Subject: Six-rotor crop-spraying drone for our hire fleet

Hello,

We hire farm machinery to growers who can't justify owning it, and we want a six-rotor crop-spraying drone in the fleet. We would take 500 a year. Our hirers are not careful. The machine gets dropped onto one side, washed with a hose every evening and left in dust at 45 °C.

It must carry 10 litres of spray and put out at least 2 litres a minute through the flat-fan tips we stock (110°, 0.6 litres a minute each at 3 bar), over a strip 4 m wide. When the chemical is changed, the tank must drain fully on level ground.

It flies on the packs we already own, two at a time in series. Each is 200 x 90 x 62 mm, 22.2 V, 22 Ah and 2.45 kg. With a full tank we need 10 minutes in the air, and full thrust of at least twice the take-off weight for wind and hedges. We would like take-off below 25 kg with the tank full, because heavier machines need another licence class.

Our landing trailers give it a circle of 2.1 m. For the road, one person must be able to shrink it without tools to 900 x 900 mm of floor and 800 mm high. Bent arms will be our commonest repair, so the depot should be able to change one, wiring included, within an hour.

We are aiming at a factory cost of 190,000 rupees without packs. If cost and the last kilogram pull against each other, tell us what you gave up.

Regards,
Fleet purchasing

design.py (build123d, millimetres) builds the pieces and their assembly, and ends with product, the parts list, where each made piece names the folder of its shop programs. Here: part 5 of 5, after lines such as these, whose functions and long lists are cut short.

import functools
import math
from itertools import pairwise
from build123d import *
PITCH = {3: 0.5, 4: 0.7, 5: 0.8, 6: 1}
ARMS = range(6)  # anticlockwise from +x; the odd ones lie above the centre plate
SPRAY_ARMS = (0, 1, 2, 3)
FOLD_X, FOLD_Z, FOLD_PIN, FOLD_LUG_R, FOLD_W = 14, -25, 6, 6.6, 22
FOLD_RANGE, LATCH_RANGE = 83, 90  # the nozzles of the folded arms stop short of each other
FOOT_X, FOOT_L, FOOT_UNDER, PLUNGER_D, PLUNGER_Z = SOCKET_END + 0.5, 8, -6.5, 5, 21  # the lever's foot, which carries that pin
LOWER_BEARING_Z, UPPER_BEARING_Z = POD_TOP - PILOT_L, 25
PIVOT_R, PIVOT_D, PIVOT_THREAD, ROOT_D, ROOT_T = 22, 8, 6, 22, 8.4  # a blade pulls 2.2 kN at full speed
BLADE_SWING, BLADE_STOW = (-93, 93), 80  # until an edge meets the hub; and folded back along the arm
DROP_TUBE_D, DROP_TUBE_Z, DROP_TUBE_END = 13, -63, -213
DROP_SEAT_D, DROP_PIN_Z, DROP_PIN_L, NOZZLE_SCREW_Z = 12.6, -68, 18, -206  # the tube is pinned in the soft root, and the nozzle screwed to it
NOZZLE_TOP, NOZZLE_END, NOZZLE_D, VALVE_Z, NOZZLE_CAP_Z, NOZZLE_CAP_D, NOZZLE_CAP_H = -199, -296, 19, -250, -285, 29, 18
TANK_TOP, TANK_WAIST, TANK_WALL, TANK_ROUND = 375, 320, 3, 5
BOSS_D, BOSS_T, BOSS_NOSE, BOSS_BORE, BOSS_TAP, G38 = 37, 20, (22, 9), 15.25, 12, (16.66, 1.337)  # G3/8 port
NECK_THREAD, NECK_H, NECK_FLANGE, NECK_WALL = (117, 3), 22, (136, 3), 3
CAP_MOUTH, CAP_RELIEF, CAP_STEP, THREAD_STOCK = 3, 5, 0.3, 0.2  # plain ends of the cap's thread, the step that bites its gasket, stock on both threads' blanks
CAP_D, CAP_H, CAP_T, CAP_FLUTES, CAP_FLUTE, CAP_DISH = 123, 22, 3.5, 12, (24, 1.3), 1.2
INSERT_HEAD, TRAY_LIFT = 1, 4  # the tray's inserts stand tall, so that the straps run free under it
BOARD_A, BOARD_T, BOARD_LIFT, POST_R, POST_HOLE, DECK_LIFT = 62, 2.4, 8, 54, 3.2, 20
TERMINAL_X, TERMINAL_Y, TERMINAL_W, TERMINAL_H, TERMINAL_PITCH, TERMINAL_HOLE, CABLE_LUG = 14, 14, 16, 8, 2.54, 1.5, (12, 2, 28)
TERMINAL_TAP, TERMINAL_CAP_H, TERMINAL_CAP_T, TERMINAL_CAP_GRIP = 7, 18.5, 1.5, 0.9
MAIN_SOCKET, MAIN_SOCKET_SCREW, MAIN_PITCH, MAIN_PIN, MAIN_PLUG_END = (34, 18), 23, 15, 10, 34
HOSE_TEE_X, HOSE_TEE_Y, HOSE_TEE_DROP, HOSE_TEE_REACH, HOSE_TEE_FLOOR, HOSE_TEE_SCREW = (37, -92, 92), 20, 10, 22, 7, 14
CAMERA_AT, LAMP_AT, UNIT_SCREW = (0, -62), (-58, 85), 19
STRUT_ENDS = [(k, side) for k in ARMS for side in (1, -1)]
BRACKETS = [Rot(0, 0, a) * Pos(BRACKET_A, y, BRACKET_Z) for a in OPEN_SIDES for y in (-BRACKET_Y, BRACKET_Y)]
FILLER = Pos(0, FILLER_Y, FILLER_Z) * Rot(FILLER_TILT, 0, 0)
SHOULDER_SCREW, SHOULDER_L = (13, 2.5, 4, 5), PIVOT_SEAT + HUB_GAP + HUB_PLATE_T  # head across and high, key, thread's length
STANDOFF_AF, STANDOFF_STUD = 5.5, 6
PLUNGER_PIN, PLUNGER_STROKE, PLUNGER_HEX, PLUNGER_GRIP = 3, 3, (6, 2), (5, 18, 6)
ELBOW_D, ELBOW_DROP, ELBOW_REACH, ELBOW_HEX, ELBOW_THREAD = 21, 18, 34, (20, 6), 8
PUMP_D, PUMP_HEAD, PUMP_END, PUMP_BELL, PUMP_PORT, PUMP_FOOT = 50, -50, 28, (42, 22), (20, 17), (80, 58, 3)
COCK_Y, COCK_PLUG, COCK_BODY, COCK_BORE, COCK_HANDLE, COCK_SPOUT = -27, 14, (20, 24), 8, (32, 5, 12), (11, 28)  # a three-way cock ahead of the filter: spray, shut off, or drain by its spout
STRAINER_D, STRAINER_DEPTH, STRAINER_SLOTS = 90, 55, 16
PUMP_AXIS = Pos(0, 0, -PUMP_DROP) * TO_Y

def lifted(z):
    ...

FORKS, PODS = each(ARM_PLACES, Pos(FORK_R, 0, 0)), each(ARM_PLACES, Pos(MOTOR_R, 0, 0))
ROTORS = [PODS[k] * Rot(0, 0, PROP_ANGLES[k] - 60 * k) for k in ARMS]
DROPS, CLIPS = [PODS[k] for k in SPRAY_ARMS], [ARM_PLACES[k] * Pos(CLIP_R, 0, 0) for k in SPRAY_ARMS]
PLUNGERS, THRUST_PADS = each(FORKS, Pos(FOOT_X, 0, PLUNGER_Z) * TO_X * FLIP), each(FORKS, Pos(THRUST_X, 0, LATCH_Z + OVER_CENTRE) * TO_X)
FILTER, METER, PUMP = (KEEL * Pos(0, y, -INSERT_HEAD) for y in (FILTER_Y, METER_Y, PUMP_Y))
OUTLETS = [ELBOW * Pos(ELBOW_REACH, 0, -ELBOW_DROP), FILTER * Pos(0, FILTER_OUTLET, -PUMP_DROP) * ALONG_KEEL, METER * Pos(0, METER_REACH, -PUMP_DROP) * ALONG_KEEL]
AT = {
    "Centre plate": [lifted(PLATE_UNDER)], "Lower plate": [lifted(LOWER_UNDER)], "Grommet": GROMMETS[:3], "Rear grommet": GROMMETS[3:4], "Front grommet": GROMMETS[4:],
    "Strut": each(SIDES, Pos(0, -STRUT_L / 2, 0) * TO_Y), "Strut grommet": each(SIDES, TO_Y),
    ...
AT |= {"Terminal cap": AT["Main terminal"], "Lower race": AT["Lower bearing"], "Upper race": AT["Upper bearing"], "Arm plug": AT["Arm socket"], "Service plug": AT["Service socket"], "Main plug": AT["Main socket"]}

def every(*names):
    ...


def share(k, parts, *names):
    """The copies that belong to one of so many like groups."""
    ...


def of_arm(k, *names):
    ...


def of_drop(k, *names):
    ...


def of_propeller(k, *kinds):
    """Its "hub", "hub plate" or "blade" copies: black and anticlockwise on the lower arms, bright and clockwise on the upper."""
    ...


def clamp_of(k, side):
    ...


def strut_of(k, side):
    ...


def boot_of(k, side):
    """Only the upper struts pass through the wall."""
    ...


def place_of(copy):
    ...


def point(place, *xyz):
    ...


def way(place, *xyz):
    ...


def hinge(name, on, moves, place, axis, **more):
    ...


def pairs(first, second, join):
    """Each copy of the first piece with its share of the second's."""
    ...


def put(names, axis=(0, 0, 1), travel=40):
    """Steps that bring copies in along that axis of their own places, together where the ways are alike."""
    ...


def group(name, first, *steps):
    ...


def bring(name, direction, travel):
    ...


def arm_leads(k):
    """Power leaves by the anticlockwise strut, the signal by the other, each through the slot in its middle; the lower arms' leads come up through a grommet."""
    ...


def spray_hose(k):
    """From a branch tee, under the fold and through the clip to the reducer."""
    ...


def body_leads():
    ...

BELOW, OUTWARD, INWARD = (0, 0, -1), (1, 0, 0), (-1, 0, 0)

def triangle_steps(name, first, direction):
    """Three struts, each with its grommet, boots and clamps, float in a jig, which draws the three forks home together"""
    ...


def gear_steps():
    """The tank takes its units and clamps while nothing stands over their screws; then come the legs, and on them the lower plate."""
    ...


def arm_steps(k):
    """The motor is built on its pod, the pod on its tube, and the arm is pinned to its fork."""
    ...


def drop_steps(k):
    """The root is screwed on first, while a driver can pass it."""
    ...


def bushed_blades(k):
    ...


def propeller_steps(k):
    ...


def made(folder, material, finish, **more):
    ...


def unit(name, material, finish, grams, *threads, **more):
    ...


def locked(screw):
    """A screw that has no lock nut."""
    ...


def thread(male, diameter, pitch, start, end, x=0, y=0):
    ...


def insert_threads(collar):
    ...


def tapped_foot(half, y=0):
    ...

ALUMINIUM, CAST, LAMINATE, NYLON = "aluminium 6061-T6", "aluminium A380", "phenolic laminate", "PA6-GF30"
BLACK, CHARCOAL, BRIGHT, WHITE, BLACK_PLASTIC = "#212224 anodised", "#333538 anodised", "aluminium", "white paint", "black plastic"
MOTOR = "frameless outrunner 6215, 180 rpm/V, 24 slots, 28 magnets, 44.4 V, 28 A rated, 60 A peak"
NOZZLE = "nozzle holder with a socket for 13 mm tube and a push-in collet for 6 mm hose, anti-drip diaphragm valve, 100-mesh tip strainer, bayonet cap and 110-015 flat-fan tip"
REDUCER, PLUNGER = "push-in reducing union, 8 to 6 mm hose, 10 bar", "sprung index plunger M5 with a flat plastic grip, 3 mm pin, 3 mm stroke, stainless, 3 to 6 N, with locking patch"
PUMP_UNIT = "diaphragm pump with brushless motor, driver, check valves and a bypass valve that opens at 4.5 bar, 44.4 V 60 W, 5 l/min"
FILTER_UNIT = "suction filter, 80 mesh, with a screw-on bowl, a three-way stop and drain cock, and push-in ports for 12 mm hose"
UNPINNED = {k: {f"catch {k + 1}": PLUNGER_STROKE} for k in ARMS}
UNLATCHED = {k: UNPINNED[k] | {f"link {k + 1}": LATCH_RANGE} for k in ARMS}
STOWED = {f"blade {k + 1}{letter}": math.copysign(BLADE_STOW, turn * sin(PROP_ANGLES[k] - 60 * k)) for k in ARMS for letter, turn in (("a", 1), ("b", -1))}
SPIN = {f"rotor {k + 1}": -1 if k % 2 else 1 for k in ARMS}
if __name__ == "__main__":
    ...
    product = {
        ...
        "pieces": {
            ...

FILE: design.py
            "Fold pin": made("fold_pin", "stainless steel 420", "stainless steel"), "Thrust pad": made("thrust_pad", "stainless steel 420", "stainless steel"),
            "Pod": made("pod", CAST, "#333538 paint"), "Pod cover": made("pod_cover", "PC", "#2a2a2c plastic"),
            "Motor base": made("motor_base", ALUMINIUM, BRIGHT), "Bell cap": made("bell_cap", ALUMINIUM, CHARCOAL),
            "Shaft": made("shaft", "stainless steel 303", "stainless steel"), "Bearing spacer": made("bearing_spacer", ALUMINIUM, BRIGHT),
            "Black hub": made("hub", ALUMINIUM, BLACK), "Bright hub": made("hub", ALUMINIUM, BRIGHT),
            "Black hub plate": made("hub_plate", ALUMINIUM, BLACK), "Bright hub plate": made("hub_plate", ALUMINIUM, BRIGHT),
            "Anticlockwise blade": made("blade_anticlockwise", NYLON, "#1b1f24 plastic"), "Clockwise blade": made("blade_clockwise", NYLON, "#1b1f24 plastic"),
            "Drop root": made("drop_root", "TPU", BLACK_PLASTIC), "Drop tube": made("drop_tube", ALUMINIUM, BLACK), "Hose clip": made("hose_clip", "PA6", BLACK_PLASTIC),
            "Leg socket": made("leg_socket", CAST, BRIGHT), "Leg": made("leg", ALUMINIUM, BLACK), "Skid tee": made("skid_tee", CAST, BRIGHT), "Skid": made("skid", ALUMINIUM, BLACK),
            "Skid sleeve": made("skid_sleeve", "foam", "#4b4e50 foam"), "Tank clamp": made("tank_clamp", NYLON, BLACK_PLASTIC),
            "Tank": made("tank", "HDPE", "white plastic"),
            "Filler neck": made("filler_neck", "HDPE", "white plastic", threads=[thread(True, *NECK_THREAD, NECK_FLANGE[1] + 1.5 * NECK_THREAD[1], NECK_H - 1)]),
            "Filler cap": made("filler_cap", "HDPE", "#3c3e43 plastic", threads=[thread(False, *NECK_THREAD, CAP_MOUTH, CAP_H - CAP_T - CAP_RELIEF)]),
            "Cap gasket": made("cap_gasket", "foam", "black foam"), "Sump boss": made("sump_boss", "HDPE", "#8d8d8a plastic"), "Pack pad": made("pack_pad", "foam", "black foam"),
            "Distribution board": made("distribution_board", "FR4", "green"),

            # Ball bearings are the rubber-sealed kind, 2RS, with C3 play
            "Arch screw": locked("ISO7380 M3x20"), "Arch washer": {"bought": "ISO7089 M3 stainless"}, "Plate bolt": locked("ISO4762 M3x50"), "Plate washer": {"bought": "ISO7089 M3 stainless"},
            "Plate nut": {"bought": "CLINCH M3"}, "Wall screw": {"bought": "ISO7380 M3x12 stainless", "finish": "blackened steel"}, "Wall nut": {"bought": "ISO10511 M3 stainless"},
            "Clinch nut": {"bought": "CLINCH M3"}, "Canopy screw": locked("ISO7380 M3x6"), "Fork screw": locked("ISO4762 M3x12"), "Socket screw": locked("ISO4762 M3x12"),
            "Link rivet": {"bought": "RIVET 3x17.7", "material": "stainless steel 304", "finish": "stainless steel"},
            "Lever rivet": {"bought": "RIVET 3x17.7", "material": "stainless steel 304", "finish": "stainless steel"},
            "Pod screw": locked("ISO4762 M3x12"), "Controller screw": locked("ISO7380 M3x16"), "Cover screw": locked("ISO7380 M3x8"), "Cover insert": {"bought": "INSERT M3x4"},
            "Base screw": locked("ISO7380 M3x8"), "Lower bearing": {"bought": "BEARING 608"}, "Lower race": {"bought": "BEARING 608"}, "Upper bearing": {"bought": "BEARING 698"},
            "Upper race": {"bought": "BEARING 698"}, "Shaft screw": locked("ISO7380 M4x8"), "Hub screw": locked("ISO7380 M3x25"), "Drop screw": locked("ISO7380 M3x8"), "Nozzle screw": locked("ISO7380 M3x5"),
            "Clip screw": {"bought": "ISO4762 M3x14 stainless"}, "Clip nut": {"bought": "ISO10511 M3 stainless"}, "Leg screw": locked("ISO10642 M3x8"),
            "Leg bolt": {"bought": "ISO4762 M4x35 stainless"}, "Leg nut": {"bought": "ISO10511 M4 stainless"}, "Tee bolt": {"bought": "ISO7380 M3x25 stainless"},
            "Tee nut": {"bought": "ISO10511 M3 stainless"}, "Skid screw": locked("ISO7380 M3x6"), "Tank clamp screw": {"bought": "ISO4762 M3x16 stainless"},
            "Tank clamp nut": {"bought": "ISO10511 M3 stainless"}, "Ear screw": {"bought": "ISO4762 M5x40 stainless", "finish": "stainless steel"}, "Ear nut": {"bought": "ISO7040 M5 stainless"},
            "Tank screw": locked("ISO7380 M4x10"), "Tray screw": locked("ISO7380 M4x12"),
            "Standoff screw": locked("ISO7380 M3x6"), "Terminal screw": locked("ISO7380 M6x8"), "Unit screw": locked("ISO7380 M3x8"),
            "Anvil": unit("hardened dowel pin 4 m6 x 12, stainless, ISO 8734", "stainless steel 420", "stainless steel", 1.15),
            "Disc springs": unit("six disc springs DIN 2093 A, 10 x 5.2 x 0.5, stainless, in series: 4.5 free, 3.5 fitted, 290 N", "stainless spring steel 301", "stainless steel", 1.3),
            "Disc shim": unit("shim ring 5 x 10 x 0.5, hard stainless, DIN 988", "stainless spring steel 301", "stainless steel", 0.23),
            "Pad pin": unit("slotted spring pin ISO 8752 2 x 14, stainless", "stainless spring steel 301", "stainless steel", 0.2),
            **{name: unit("slotted spring pin ISO 8752 2.5 x 12, stainless", "stainless spring steel 301", "stainless steel", 0.28) for name in ("Fold key", "Stator key")},
            "Fold bush": unit("sprung friction bush 6 x 8 x 10, lined, 2.5 N m", "stainless spring steel 301 with PTFE lining", "stainless steel", 1.5),  # so that an unlatched arm sinks, and doesn't slam
            "Bearing shim": unit("shim ring 15 x 22 x 0.5, hard stainless, DIN 988", "stainless spring steel 301", "stainless steel", 0.8),
            "Bearing spring": unit("crest-to-crest wave spring with shim ends for a 19 mm bore, 10 free, 6 fitted, 25 N", "stainless spring steel 301", "stainless steel", 1),
            "Blade bush": unit("plain bush ISO 2795 8 x 12 x 8", "sintered bronze", "bronze", 3.4),
            "Blade washer": unit("plastic washer M8, 8.4 x 16 x 0.5, nylon", "PA6", "white plastic", 0.08),
            "Wave washer": unit("wave spring washer 8.4 x 16, 1.5 free, 0.6 fitted, 80 N", "stainless spring steel 301", "stainless steel", 0.3),
            "Spring pin": unit("slotted spring pin ISO 8752 3 x 35, stainless", "stainless spring steel 301", "stainless steel", 1.2),
            "Pod pin": unit("slotted spring pin ISO 8752 3 x 40, stainless", "stainless spring steel 301", "stainless steel", 1.35),
            "Drop pin": unit("slotted spring pin ISO 8752 3 x 18, stainless", "stainless spring steel 301", "stainless steel", 0.6),
            "Plunger": unit(PLUNGER, "stainless steel 303", "stainless steel", 0.9, thread(True, PLUNGER_D, PITCH[PLUNGER_D], -FOOT_L, 0)), "Plunger pin": unit(PLUNGER, "stainless steel 303", "stainless steel", 1.4),
            **{name: unit("large washer ISO7093 M4, 12 x 1, stainless", "stainless steel 304", "stainless steel", 0.77) for name in ("Shaft washer", "Tray washer")},
            "Ear washer": unit("large washer ISO7093 M5, 15 x 1, stainless", "stainless steel 304", "stainless steel", 1.2),
            "Ledge washer": unit("penny washer M5, 20 x 1.2, stainless", "stainless steel 304", "stainless steel", 2.8),
            "Ear sleeve": unit("spacer sleeve 8 x 6 x 30, stainless", "stainless steel 304", "stainless steel", 5.2),
            "Blade screw": unit("low-head shoulder screw 8 x 14, M6 x 5, 12.9, zinc flake, with locking patch", "alloy steel", "zinc steel", 9,
                                thread(True, PIVOT_THREAD, PITCH[PIVOT_THREAD], -SHOULDER_L, -SHOULDER_L - SHOULDER_SCREW[3])),
            "Board standoff": unit("brass pillar M3 x 8, tapped through", "brass", "brass", 1.4, thread(False, 3, 0.5, 0, BOARD_LIFT)),
            "Deck standoff": unit("brass pillar M3 x 20 with a 6 mm stud", "brass", "brass", 4.45, thread(True, 3, 0.5, 0, -STANDOFF_STUD), thread(False, 3, 0.5, DECK_LIFT, DECK_LIFT - STANDOFF_STUD)),
            "Tank insert": unit("self-tapping flanged insert M4 for soft plastics, 7 x 2.5 outside, 10 long, stainless", "stainless steel 303", "stainless steel", 2.8, *insert_threads(INSERT_HEAD)),
            "Tray insert": unit("self-tapping insert M4 for soft plastics with a 4 mm collar, 7 x 2.5 outside, 10 long, stainless", "stainless steel 303", "stainless steel", 4.6, *insert_threads(TRAY_LIFT)),
            **{name: unit("rubber membrane grommet for a 28 mm hole, 3 mm panel, slit for the leads", "rubber EPDM", "black rubber", 1.9) for name in ("Grommet", "Rear grommet", "Front grommet")},
            "Strut grommet": unit("oval rubber blind grommet 32 x 12 for a 1 mm wall, slit for the leads", "rubber EPDM", "black rubber", 1.7),
            "Lead bush": unit("flanged rubber cable bush for a 22 mm hole, 18.5 mm bore", "rubber EPDM", "black rubber", 1.7),
            "Terminal cap": unit("rubber boot for an M6 terminal and its lug", "rubber EPDM", "black rubber", 3.5),
            "Drop hose": unit("polyurethane hose 6 x 4, 10 bar", "TPU", "clear", 3.2, flexible=True), "Tee hose": unit("polyurethane hose 8 x 6, 8 bar", "TPU", "clear", 1.2),
            "Pump hose": unit("polyurethane hose 12 x 9, 8 bar", "TPU", "clear", 3.3), "Delivery hose": unit("polyurethane hose 12 x 9, 8 bar, 600 long", "TPU", "clear", 35, flexible=True),
            "Vent valve": unit("two-way vent and safety valve, opens at 5 mbar inward and 30 mbar outward", "rubber FKM", "black rubber", 0.4),
            "Canopy seal": unit("self-adhesive EPDM foam tape 2 x 2", "foam", "black foam", 0.6),
            "Long foot seal": unit("self-adhesive closed-cell EPDM foam tape 3 x 2, 140 long", "foam", "black foam", 0.12),
            "Short foot seal": unit("self-adhesive closed-cell EPDM foam tape 3 x 2, 80 long", "foam", "black foam", 0.07),
            "Drain hood": unit("snap-in drain plug with side outlets, for a 10 mm hole, 3 mm panel", "PA6", BLACK_PLASTIC, 0.5),
            "Pack strap": unit("hook-and-loop battery strap 25 x 400", "webbing", "black fabric", 12, flexible=True),
            "Stator": unit(MOTOR, "electrical steel", "steel", 125), "Winding": unit(MOTOR, "copper", "copper", 62), "Magnet ring": unit(MOTOR, "steel and NdFeB", "#333538 paint", 92),
            "Speed controller": unit("potted field-oriented speed controller on an aluminium base, with current limit and navigation lamp, 44.4 V 80 A", "potted board", BLACK_PLASTIC, 45),
            "Nozzle": unit(NOZZLE, "PP", BLACK_PLASTIC, 28, thread(False, 3, PITCH[3], 0, 0) | {"from": [-NOZZLE_D / 2, 0, NOZZLE_SCREW_Z], "to": [-DROP_TUBE_D / 2 - 0.1, 0, NOZZLE_SCREW_Z]}),
            "Nozzle cap": unit(NOZZLE, "acetal (POM)", "#3f9a42 plastic", 7), "Nozzle tip": unit(NOZZLE, "acetal (POM)", "#3f9a42 plastic", 1.4), "Tip strainer": unit(NOZZLE, "PP", "#3f9a42 plastic", 0.5),
            "Reducer": unit(REDUCER, "PBT", BLACK_PLASTIC, 4), "Reducer collar": unit(REDUCER, "acetal (POM)", "#3d4487 plastic", 0.5),
            "Outlet elbow": unit("plastic push-in elbow G3/8 with O-ring, for 12 mm hose, 10 bar", "PBT", BLACK_PLASTIC, 18, thread(True, *G38, 0, ELBOW_THREAD)),
            "Main tee": unit("push-in reducing tee 8-12-8 with tapped foot", "PBT", BLACK_PLASTIC, 15, *tapped_foot(HOSE_TEE_SCREW, HOSE_TEE_SCREW)),
            "Branch tee": unit("push-in tee for 8 mm hose with tapped foot", "PBT", BLACK_PLASTIC, 12, *tapped_foot(HOSE_TEE_SCREW, HOSE_TEE_SCREW)),
            "Filter": unit(FILTER_UNIT, "PP", BLACK_PLASTIC, 56), "Filter bowl": unit(FILTER_UNIT, "PP", "clear", 11), "Cock": unit(FILTER_UNIT, "PP", BLACK_PLASTIC, 4),
            "Flow meter": unit("turbine flow meter, pulse output, 0.2 to 6 l/min, 5 V", "acetal (POM)", BLACK_PLASTIC, 50),
            "Pump": unit(PUMP_UNIT, "PA6-GF30", BLACK_PLASTIC, 260), "Pump rotor": unit(PUMP_UNIT, "steel", "black paint", 78),
            "Strainer": unit("basket strainer for a 100 mm filler, 40 mesh", "PP", "white plastic", 22),
            "Battery pack": unit("lithium polymer battery 6S 22.2 V 22 Ah 25C with protection board and thermistor", "lithium polymer", "#1d1d1f plastic", 2450),
            "Arm socket": unit("board socket XT60PW-F, 60 A", "PA6", "yellow plastic", 4), "Arm plug": unit("plug XT60-M, 60 A", "PA6", "yellow plastic", 3.5),
            "Service socket": unit("board socket XT30PW-F, 30 A", "PA6", "yellow plastic", 1.5), "Service plug": unit("plug XT30-M, 30 A", "PA6", "yellow plastic", 1.2),
            "Main terminal": unit("press-fit power terminal M6, 36 pins, tinned brass, 350 A", "brass", "tin", 17, thread(False, 6, 1, TERMINAL_H, TERMINAL_H - TERMINAL_TAP)), "Cable lug": unit("tubular cable lug 16 mm2 M6", "copper", "tin", 8),
            "Main socket": unit("keyed anti-spark panel connector with shrouded 10 mm pins, 180 A, 400 A in bursts", "PA6", BLACK_PLASTIC, 38, *tapped_foot(MAIN_SOCKET_SCREW)),
            "Main plug": unit("keyed anti-spark plug with sunk 10 mm sockets, 180 A, 400 A in bursts", "PA6", BLACK_PLASTIC, 30),
            "Flight controller": unit("flight controller with gyroscopes, accelerometers and barometer, 5 V 3 W", "aluminium", "black paint", 65),
            "Damping pad": unit("self-adhesive damping foam 50 x 50 x 2", "foam", "grey foam", 1), "Signal plug": unit("keyed signal plug with a rubber seal", "PA6", "white plastic", 0.2),
            "Power module": unit("power module 44.4 V to 5 V 5 A with pump, flow meter, compass and lamp ports", "aluminium", "black paint", 25),
            "Receiver": unit("radio receiver with telemetry and video link, 5 V 3 W", "ABS", BLACK_PLASTIC, 24), "Satellite antenna": unit("satellite receiver with patch antenna, 5 V 0.5 W", "ABS", BLACK_PLASTIC, 30),
            "Compass": unit("potted three-axis compass on the CAN bus, 5 V 0.2 W", "ABS", BLACK_PLASTIC, 12),
            "Camera": unit("pilot's camera, 5 V 1.5 W", "ABS", BLACK_PLASTIC, 24, *tapped_foot(UNIT_SCREW)), "Status lamp": unit("LED status lamp, 5 V 1 W", "PC", "white plastic", 9, *tapped_foot(UNIT_SCREW)),
        },
        "bodies": {
            "frame": ["Centre plate-1"],
            **{f"arm {k + 1}": of_arm(k, "Fold socket", "Socket screw", "Fold bush", "Anvil", "Arm tube", "Spring pin", "Pod", "Pod screw", "Pod pin", "Lead bush", "Speed controller", "Controller screw",
                                      "Pod cover", "Cover screw", "Cover insert", "Motor base", "Base screw", "Stator", "Winding", "Stator key", "Lower bearing", "Upper bearing", "Bearing shim", "Bearing spring")
               + of_drop(k, "Drop root", "Drop screw", "Drop tube", "Drop pin", "Drop hose", "Nozzle", "Nozzle screw", "Nozzle cap", "Nozzle tip", "Tip strainer",
                         "Reducer", "Reducer collar", "Hose clip", "Clip screw", "Clip nut") for k in ARMS},
            **{f"link {k + 1}": of_arm(k, "Latch link", "Link rivet", "Lever rivet") for k in ARMS},
            **{f"lever {k + 1}": of_arm(k, "Latch lever", "Plunger", "Thrust pad", "Disc springs", "Disc shim", "Pad pin") for k in ARMS},
            **{f"catch {k + 1}": of_arm(k, "Plunger pin") for k in ARMS},
            **{f"rotor {k + 1}": of_arm(k, "Bell cap", "Magnet ring", "Shaft", "Lower race", "Upper race", "Bearing spacer", "Shaft washer", "Shaft screw", "Hub screw", "Blade screw", "Blade washer", "Wave washer")
               + of_propeller(k, "hub", "hub plate") for k in ARMS},
            **{f"blade {k + 1}{letter}": blade for k in ARMS for letter, blade in zip("ab", bushed_blades(k))},
            "cap": every("Filler cap", "Cap gasket", "Vent valve"), "pump rotor": every("Pump rotor"), "cock": every("Cock"),
        },
        "joins": [
            *pairs("Fold socket", "Arm tube", "clamp"), *pairs("Pod", "Arm tube", "clamp"), *pairs("Tank clamp", "Leg", "clamp"),
            *([piece, strut_of(k, side), "clamp"] for k, side in STRUT_ENDS for piece in (*of_arm(k, "Fork"), clamp_of(k, side))),
            *([boot, strut_of(*end), "press"] for end in STRUT_ENDS for boot in boot_of(*end)), *pairs("Strut", "Strut grommet", "snap"), *pairs("Lower plate", "Plate nut", "press"),
            *([*of_drop(k, "Hose clip"), *of_arm(k, "Arm tube"), "clamp"] for k in SPRAY_ARMS),
            *pairs("Fork", "Fold key", "press"), *pairs("Fold pin", "Fold key", "press"), *pairs("Fold socket", "Anvil", "press"), *pairs("Latch lever", "Pad pin", "press"),
            *pairs("Fold socket", "Fold bush", "press"), *pairs("Fold socket", "Spring pin", "press"), *pairs("Pod", "Pod pin", "press"),
            *([*pair, "press"] for k in ARMS for pair in bushed_blades(k)), *pairs("Pod", "Lead bush", "press"), *pairs("Motor base", "Stator", "glue"), *pairs("Bell cap", "Magnet ring", "glue"),
            *pairs("Pod cover", "Cover insert", "press"),  # knurled, and melted in
            *pairs("Motor base", "Lower bearing", "press"), *pairs("Bell cap", "Shaft", "press"),  # each also lies shut in between shoulders
            *pairs("Motor base", "Stator key", "press"), *pairs("Stator", "Stator key", "press"),
            *pairs("Drop root", "Drop tube", "press"), *pairs("Drop tube", "Drop pin", "press"), *pairs("Nozzle", "Tip strainer", "press"), *pairs("Skid", "Skid sleeve", "press"),
            # In each push-in fitting a toothed collet bites the hose and an O-ring seals it
            *pairs("Drop hose", "Nozzle", "press"), *pairs("Drop hose", "Reducer", "press"),
            *([hose, end, "press"] for hose, ends in zip(every("Pump hose"), pairwise(every("Outlet elbow", "Filter", "Flow meter", "Pump"))) for end in ends),
            *pairs("Delivery hose", "Pump", "press"), *pairs("Delivery hose", "Main tee", "press"), *pairs("Tee hose", "Main tee", "press"), ["Tee hose-1", "Branch tee-2", "press"],
            *pairs("Canopy", "Canopy bracket", "glue"), *pairs("Canopy", "Canopy seal", "glue"), *pairs("Canopy bracket", "Clinch nut", "press"),
            *(["Centre plate-1", copy, "snap"] for copy in every("Grommet", "Rear grommet", "Front grommet", "Drain hood")),
            *pairs("Centre plate", "Long foot seal", "glue"), *pairs("Centre plate", "Short foot seal", "glue"),
            *pairs("Tank", "Filler neck", "weld"), *pairs("Tank", "Sump boss", "weld"),
            *pairs("Filler cap", "Cap gasket", "press"), *pairs("Filler cap", "Vent valve", "snap"), *pairs("Strainer", "Filler neck", "rests"), *pairs("Battery tray", "Pack pad", "glue"),
            *pairs("Battery pack", "Pack strap", "tie"), *pairs("Battery tray", "Pack strap", "tie"),  # drawn through a buckle and shut by hook and loop
            *pairs("Distribution board", "Arm socket", "solder"), *pairs("Distribution board", "Service socket", "solder"), *pairs("Distribution board", "Main terminal", "press"),
            # Plugs hold by their sprung contacts or a latch, and come off by hand
            *pairs("Arm socket", "Arm plug", "press"), *pairs("Service socket", "Service plug", "press"), *pairs("Main socket", "Main plug", "press"), *pairs("Flight controller", "Signal plug", "press"),
            *pairs("Main terminal", "Terminal cap", "press"),
            *(["Deck-1", copy, "glue"] for copy in every("Damping pad", "Power module", "Receiver", "Satellite antenna")), *pairs("Damping pad", "Flight controller", "glue"),
        ],

        "joints": [
            *(joint for k in ARMS for n, catch in [(k + 1, of_arm(k, "Thrust pad", "Anvil"))] for joint in [
                hinge(f"link {n}", "frame", f"link {n}", AT["Latch link"][k], (0, -1, 0), range=[0, LATCH_RANGE], after=UNPINNED[k], holds_by=of_arm(k, "Plunger pin", "Fold socket")),
                hinge(f"lever {n}", f"link {n}", f"lever {n}", AT["Latch lever"][k], (0, -1, 0), range=[0, LATCH_RANGE], after=UNLATCHED[k], holds_by=catch),
                {"name": f"catch {n}", "type": "slide", "on": f"lever {n}", "moves": f"catch {n}", "at": point(PLUNGERS[k], 0, 0, 0), "axis": way(PLUNGERS[k], *BELOW), "range": [0, PLUNGER_STROKE]},
                hinge(f"fold {n}", "frame", f"arm {n}", FORKS[k] * Pos(FOLD_X, 0, FOLD_Z), (0, 1, 0), range=[0, FOLD_RANGE], after=UNLATCHED[k], holds_by=catch),
                hinge(f"rotor {n}", f"arm {n}", f"rotor {n}", ROTORS[k] * lifted(UPPER_BEARING_Z), (0, 0, 1)),
                *(hinge(f"blade {n}{letter}", f"rotor {n}", f"blade {n}{letter}", place_of(blade), (0, 0, 1), range=sorted(SPIN[f"rotor {n}"] * end for end in BLADE_SWING), holds_by=[washer, blade])
                  for letter, blade, washer in zip("ab", of_propeller(k, "blade"), of_arm(k, "Blade washer")[1::2]))]),
            hinge("pump", "frame", "pump rotor", PUMP * PUMP_AXIS * lifted(PUMP_END - 10), (0, 0, 1)),
            hinge("cock", "frame", "cock", AT["Cock"][0], (0, 0, 1), range=[-90, 90], holds_by=every("Filter", "Cock")),
            {"name": "cap", "type": "screw", "on": "frame", "moves": "cap", "at": point(FILLER, 0, 0, NECK_H), "axis": way(FILLER, 0, 0, 1), "pitch": NECK_THREAD[1], "range": [0, 1800], "comes_out": True},
        ],
        "stops": [stop for k in ARMS for stop in [
            {"joint": f"fold {k + 1}", "at": 0, "between": of_arm(k, "Fold socket", "Fork")}, {"joint": f"fold {k + 1}", "at": FOLD_RANGE, "between": of_arm(k, "Fold socket", "Fork")},
            {"joint": f"link {k + 1}", "at": 0, "between": of_arm(k, "Latch lever", "Fold socket")}, {"joint": f"link {k + 1}", "at": LATCH_RANGE, "between": of_arm(k, "Latch link", "Fork")},
            {"joint": f"lever {k + 1}", "at": 0, "between": of_arm(k, "Latch lever", "Latch link")}, {"joint": f"lever {k + 1}", "at": LATCH_RANGE, "between": of_arm(k, "Latch lever", "Latch link")}]],
        "drives": [*({"joint": f"rotor {k + 1}", "by": of_arm(k, "Stator", "Magnet ring"), "rated": 1.5, "peak": 3, "speed": 37800} for k in ARMS),
                   {"joint": "pump", "by": every("Pump", "Pump rotor"), "rated": 0.13, "peak": 0.25, "speed": 21000}],
        # Rated take-off mass 27.9 kg: 17.3 kg with the packs, 0.6 kg of leads and hoses, and 10 litres. Where the 25 kg class binds, only 7 litres are filled in, just short of the tank's waist seam
        "tools": [{"on": "Tank-1", "at": [0, 0, TANK_WAIST], "payload_kg": 10}],
        "balances": True,
        # Main rail: two 6S 22 Ah packs in series, 44.4 V, 86 A hovering full and 300 A in bursts, by 16 mm2 leads through the keyed anti-spark plug to the board, which is laid out for 300 A.
        #   Pulling that plug cuts all drives. The motors' feed has no fuse, which could stop all six in flight: each speed controller limits its current, and each pack has its protection.
        #   Each motor: three 2.5 mm2 phase wires from the 80 A speed controller in its pod, which has a 3.3 mm2 pair to an XT60 socket and a signal lead to the flight controller. No brakes or encoders.
        #   A rotor gives 46 N at 4,000 rpm, 1.3 N m and 14.4 A, and 105 N at 6,100 rpm, 3 N m and 50 A: 2.3 times the weight when full.
        #   Pump: its own driver, a 1 mm2 pair to the rear XT30 socket (5 A fuse, 1.4 A) and a signal lead to the power module.
        #   Power module: a 1 mm2 pair to the front XT30 socket (3 A fuse).
        # 5 V rail: from the power module, 5 A. A multicore lead each to the flight controller, flow meter and compass, and from the controller to the antenna and receiver.
        #   A pair to the status lamp; supply and video from the receiver to the camera.
        # Liquid: sump, elbow, stop and drain cock, 80-mesh filter, flow meter, pump, main tee, two branch tees, four reducers, drop hoses, anti-drip valves, 100-mesh strainers, tips:
        #   2.4 l/min at 3 bar, and 4.5 bar at most.
        "cables": [*(cable for k in ARMS for cable in arm_leads(k)), *body_leads(), *(spray_hose(k) for k in SPRAY_ARMS)],
        # Leads are drawn through each arm and strut with their plugs on, and the long hoses are pushed in after the drops; these steps are left out
        "order": [
            {"put": every("Centre plate")}, *put(every("Grommet", "Rear grommet", "Front grommet"), travel=10), *put(every("Drain hood"), BELOW, 10), *put(every("Long foot seal", "Short foot seal"), travel=10),
            *triangle_steps("upper triangle", 1, (0, 0, 1)), *put(every("Side wall"), travel=60), *put(every("Wall screw"), travel=55), *put(every("Wall nut"), travel=10),
            *put(every("Board standoff"), travel=50), *put(share(0, 2, "Standoff screw"), travel=10), *triangle_steps("lower triangle", 0, BELOW), *gear_steps(),
            group("board", every("Distribution board"), put(every("Arm socket", "Service socket", "Main terminal"), travel=10)), *bring("board", (0, 0, 1), 50), *put(every("Deck standoff")),
            *put(every("Cable lug")), *put(every("Terminal screw")), *put(every("Terminal cap")),
            {"put": every("Strainer"), "path": [way(FILLER, 0, 0, STRAINER_DEPTH + NECK_H), [0, -500, 0]]}, group("cap", every("Filler cap"), put(every("Cap gasket", "Vent valve"), BELOW, 25)), *bring("cap", way(FILLER, 0, 0, 1), 25),
            *(step for k in ARMS for step in arm_steps(k)), *(step for k in SPRAY_ARMS for step in drop_steps(k)),
            *put(every("Arm plug", "Service plug"), OUTWARD, 10),
            *put(every("Deck")), *put(share(1, 2, "Standoff screw"), travel=12), *put(every("Damping pad", "Power module", "Receiver", "Satellite antenna"), travel=20), *put(every("Flight controller"), travel=20), *put(every("Signal plug"), OUTWARD, 6),
            *(group(f"bracket {n + 1}", share(n, len(BRACKETS), "Canopy bracket"), put(share(n, len(BRACKETS), "Clinch nut"), travel=4)) for n in range(len(BRACKETS))),
            group("canopy", every("Canopy"), put(every("Canopy seal"), BELOW, 10), *(bring(f"bracket {n + 1}", BELOW, 20) for n in range(len(BRACKETS)))), *bring("canopy", (0, 0, 1), 30), *put(every("Canopy screw"), travel=12),
            {"put": every("Battery pack"), "path": [[0, 0, 65], [0, -400, 0]]},  # into the open straps
            *(step for k in ARMS for step in propeller_steps(k)), *put(every("Main plug"), BELOW, 20),
        ],
        "show": [
            {"move": {**{rotor: 1080 * sense for rotor, sense in SPIN.items()}, "pump": 1440}, "seconds": 3, "steady": True},
            *({"move": {**{blade: angle * (depth > 0) for blade, angle in STOWED.items()},
                        **{f"{joint} {k + 1}": full * (depth > n) for k in ARMS for n, (joint, full) in enumerate((("catch", PLUNGER_STROKE), ("link", LATCH_RANGE), ("fold", FOLD_RANGE)))}}, "seconds": seconds}
              for depth, seconds in ((1, 0.5), (2, 0.4), (3, 1), (2, 0.8), (1, 0.3), (0, 0.4))),
        ],
        "carries": [{"on": ["Tank-1"], "newtons": 100}],
        "spec": {
            "grams": 15000,
            "volts": 44.4, "watts": 3800,
            "loads": [{"in": "Tank-1", "bar": 0.03}, {"on": "Pod-1", "newtons": 105, "way": [0, 0, 1]}],  # what the tank's valve lets off at; one rotor's full thrust
            "flows": [{"of": "water", "bar": 0.02, "in": point(FILLER, 0, 0, 0), "out": point(OUTLETS[2], 0, 0, 0), "open": {"cock": 0}, "shut": {"cock": -90}, "bore": 7},
                      {"of": "water", "bar": 0.02, "in": point(FILLER, 0, 0, 0), "out": point(AT["Cock"][0], COCK_SPOUT[1] - 2, 0, 0), "open": {"cock": 90}, "shut": {"cock": 0}, "bore": 7},
                      {"of": "water", "bar": 3, "in": point(AT["Reducer collar"][0], 0, 0, -2), "out": point(DROPS[0], 0, 0, NOZZLE_CAP_Z - NOZZLE_CAP_H - 0.5), "bore": 0.9}],
        },
    }
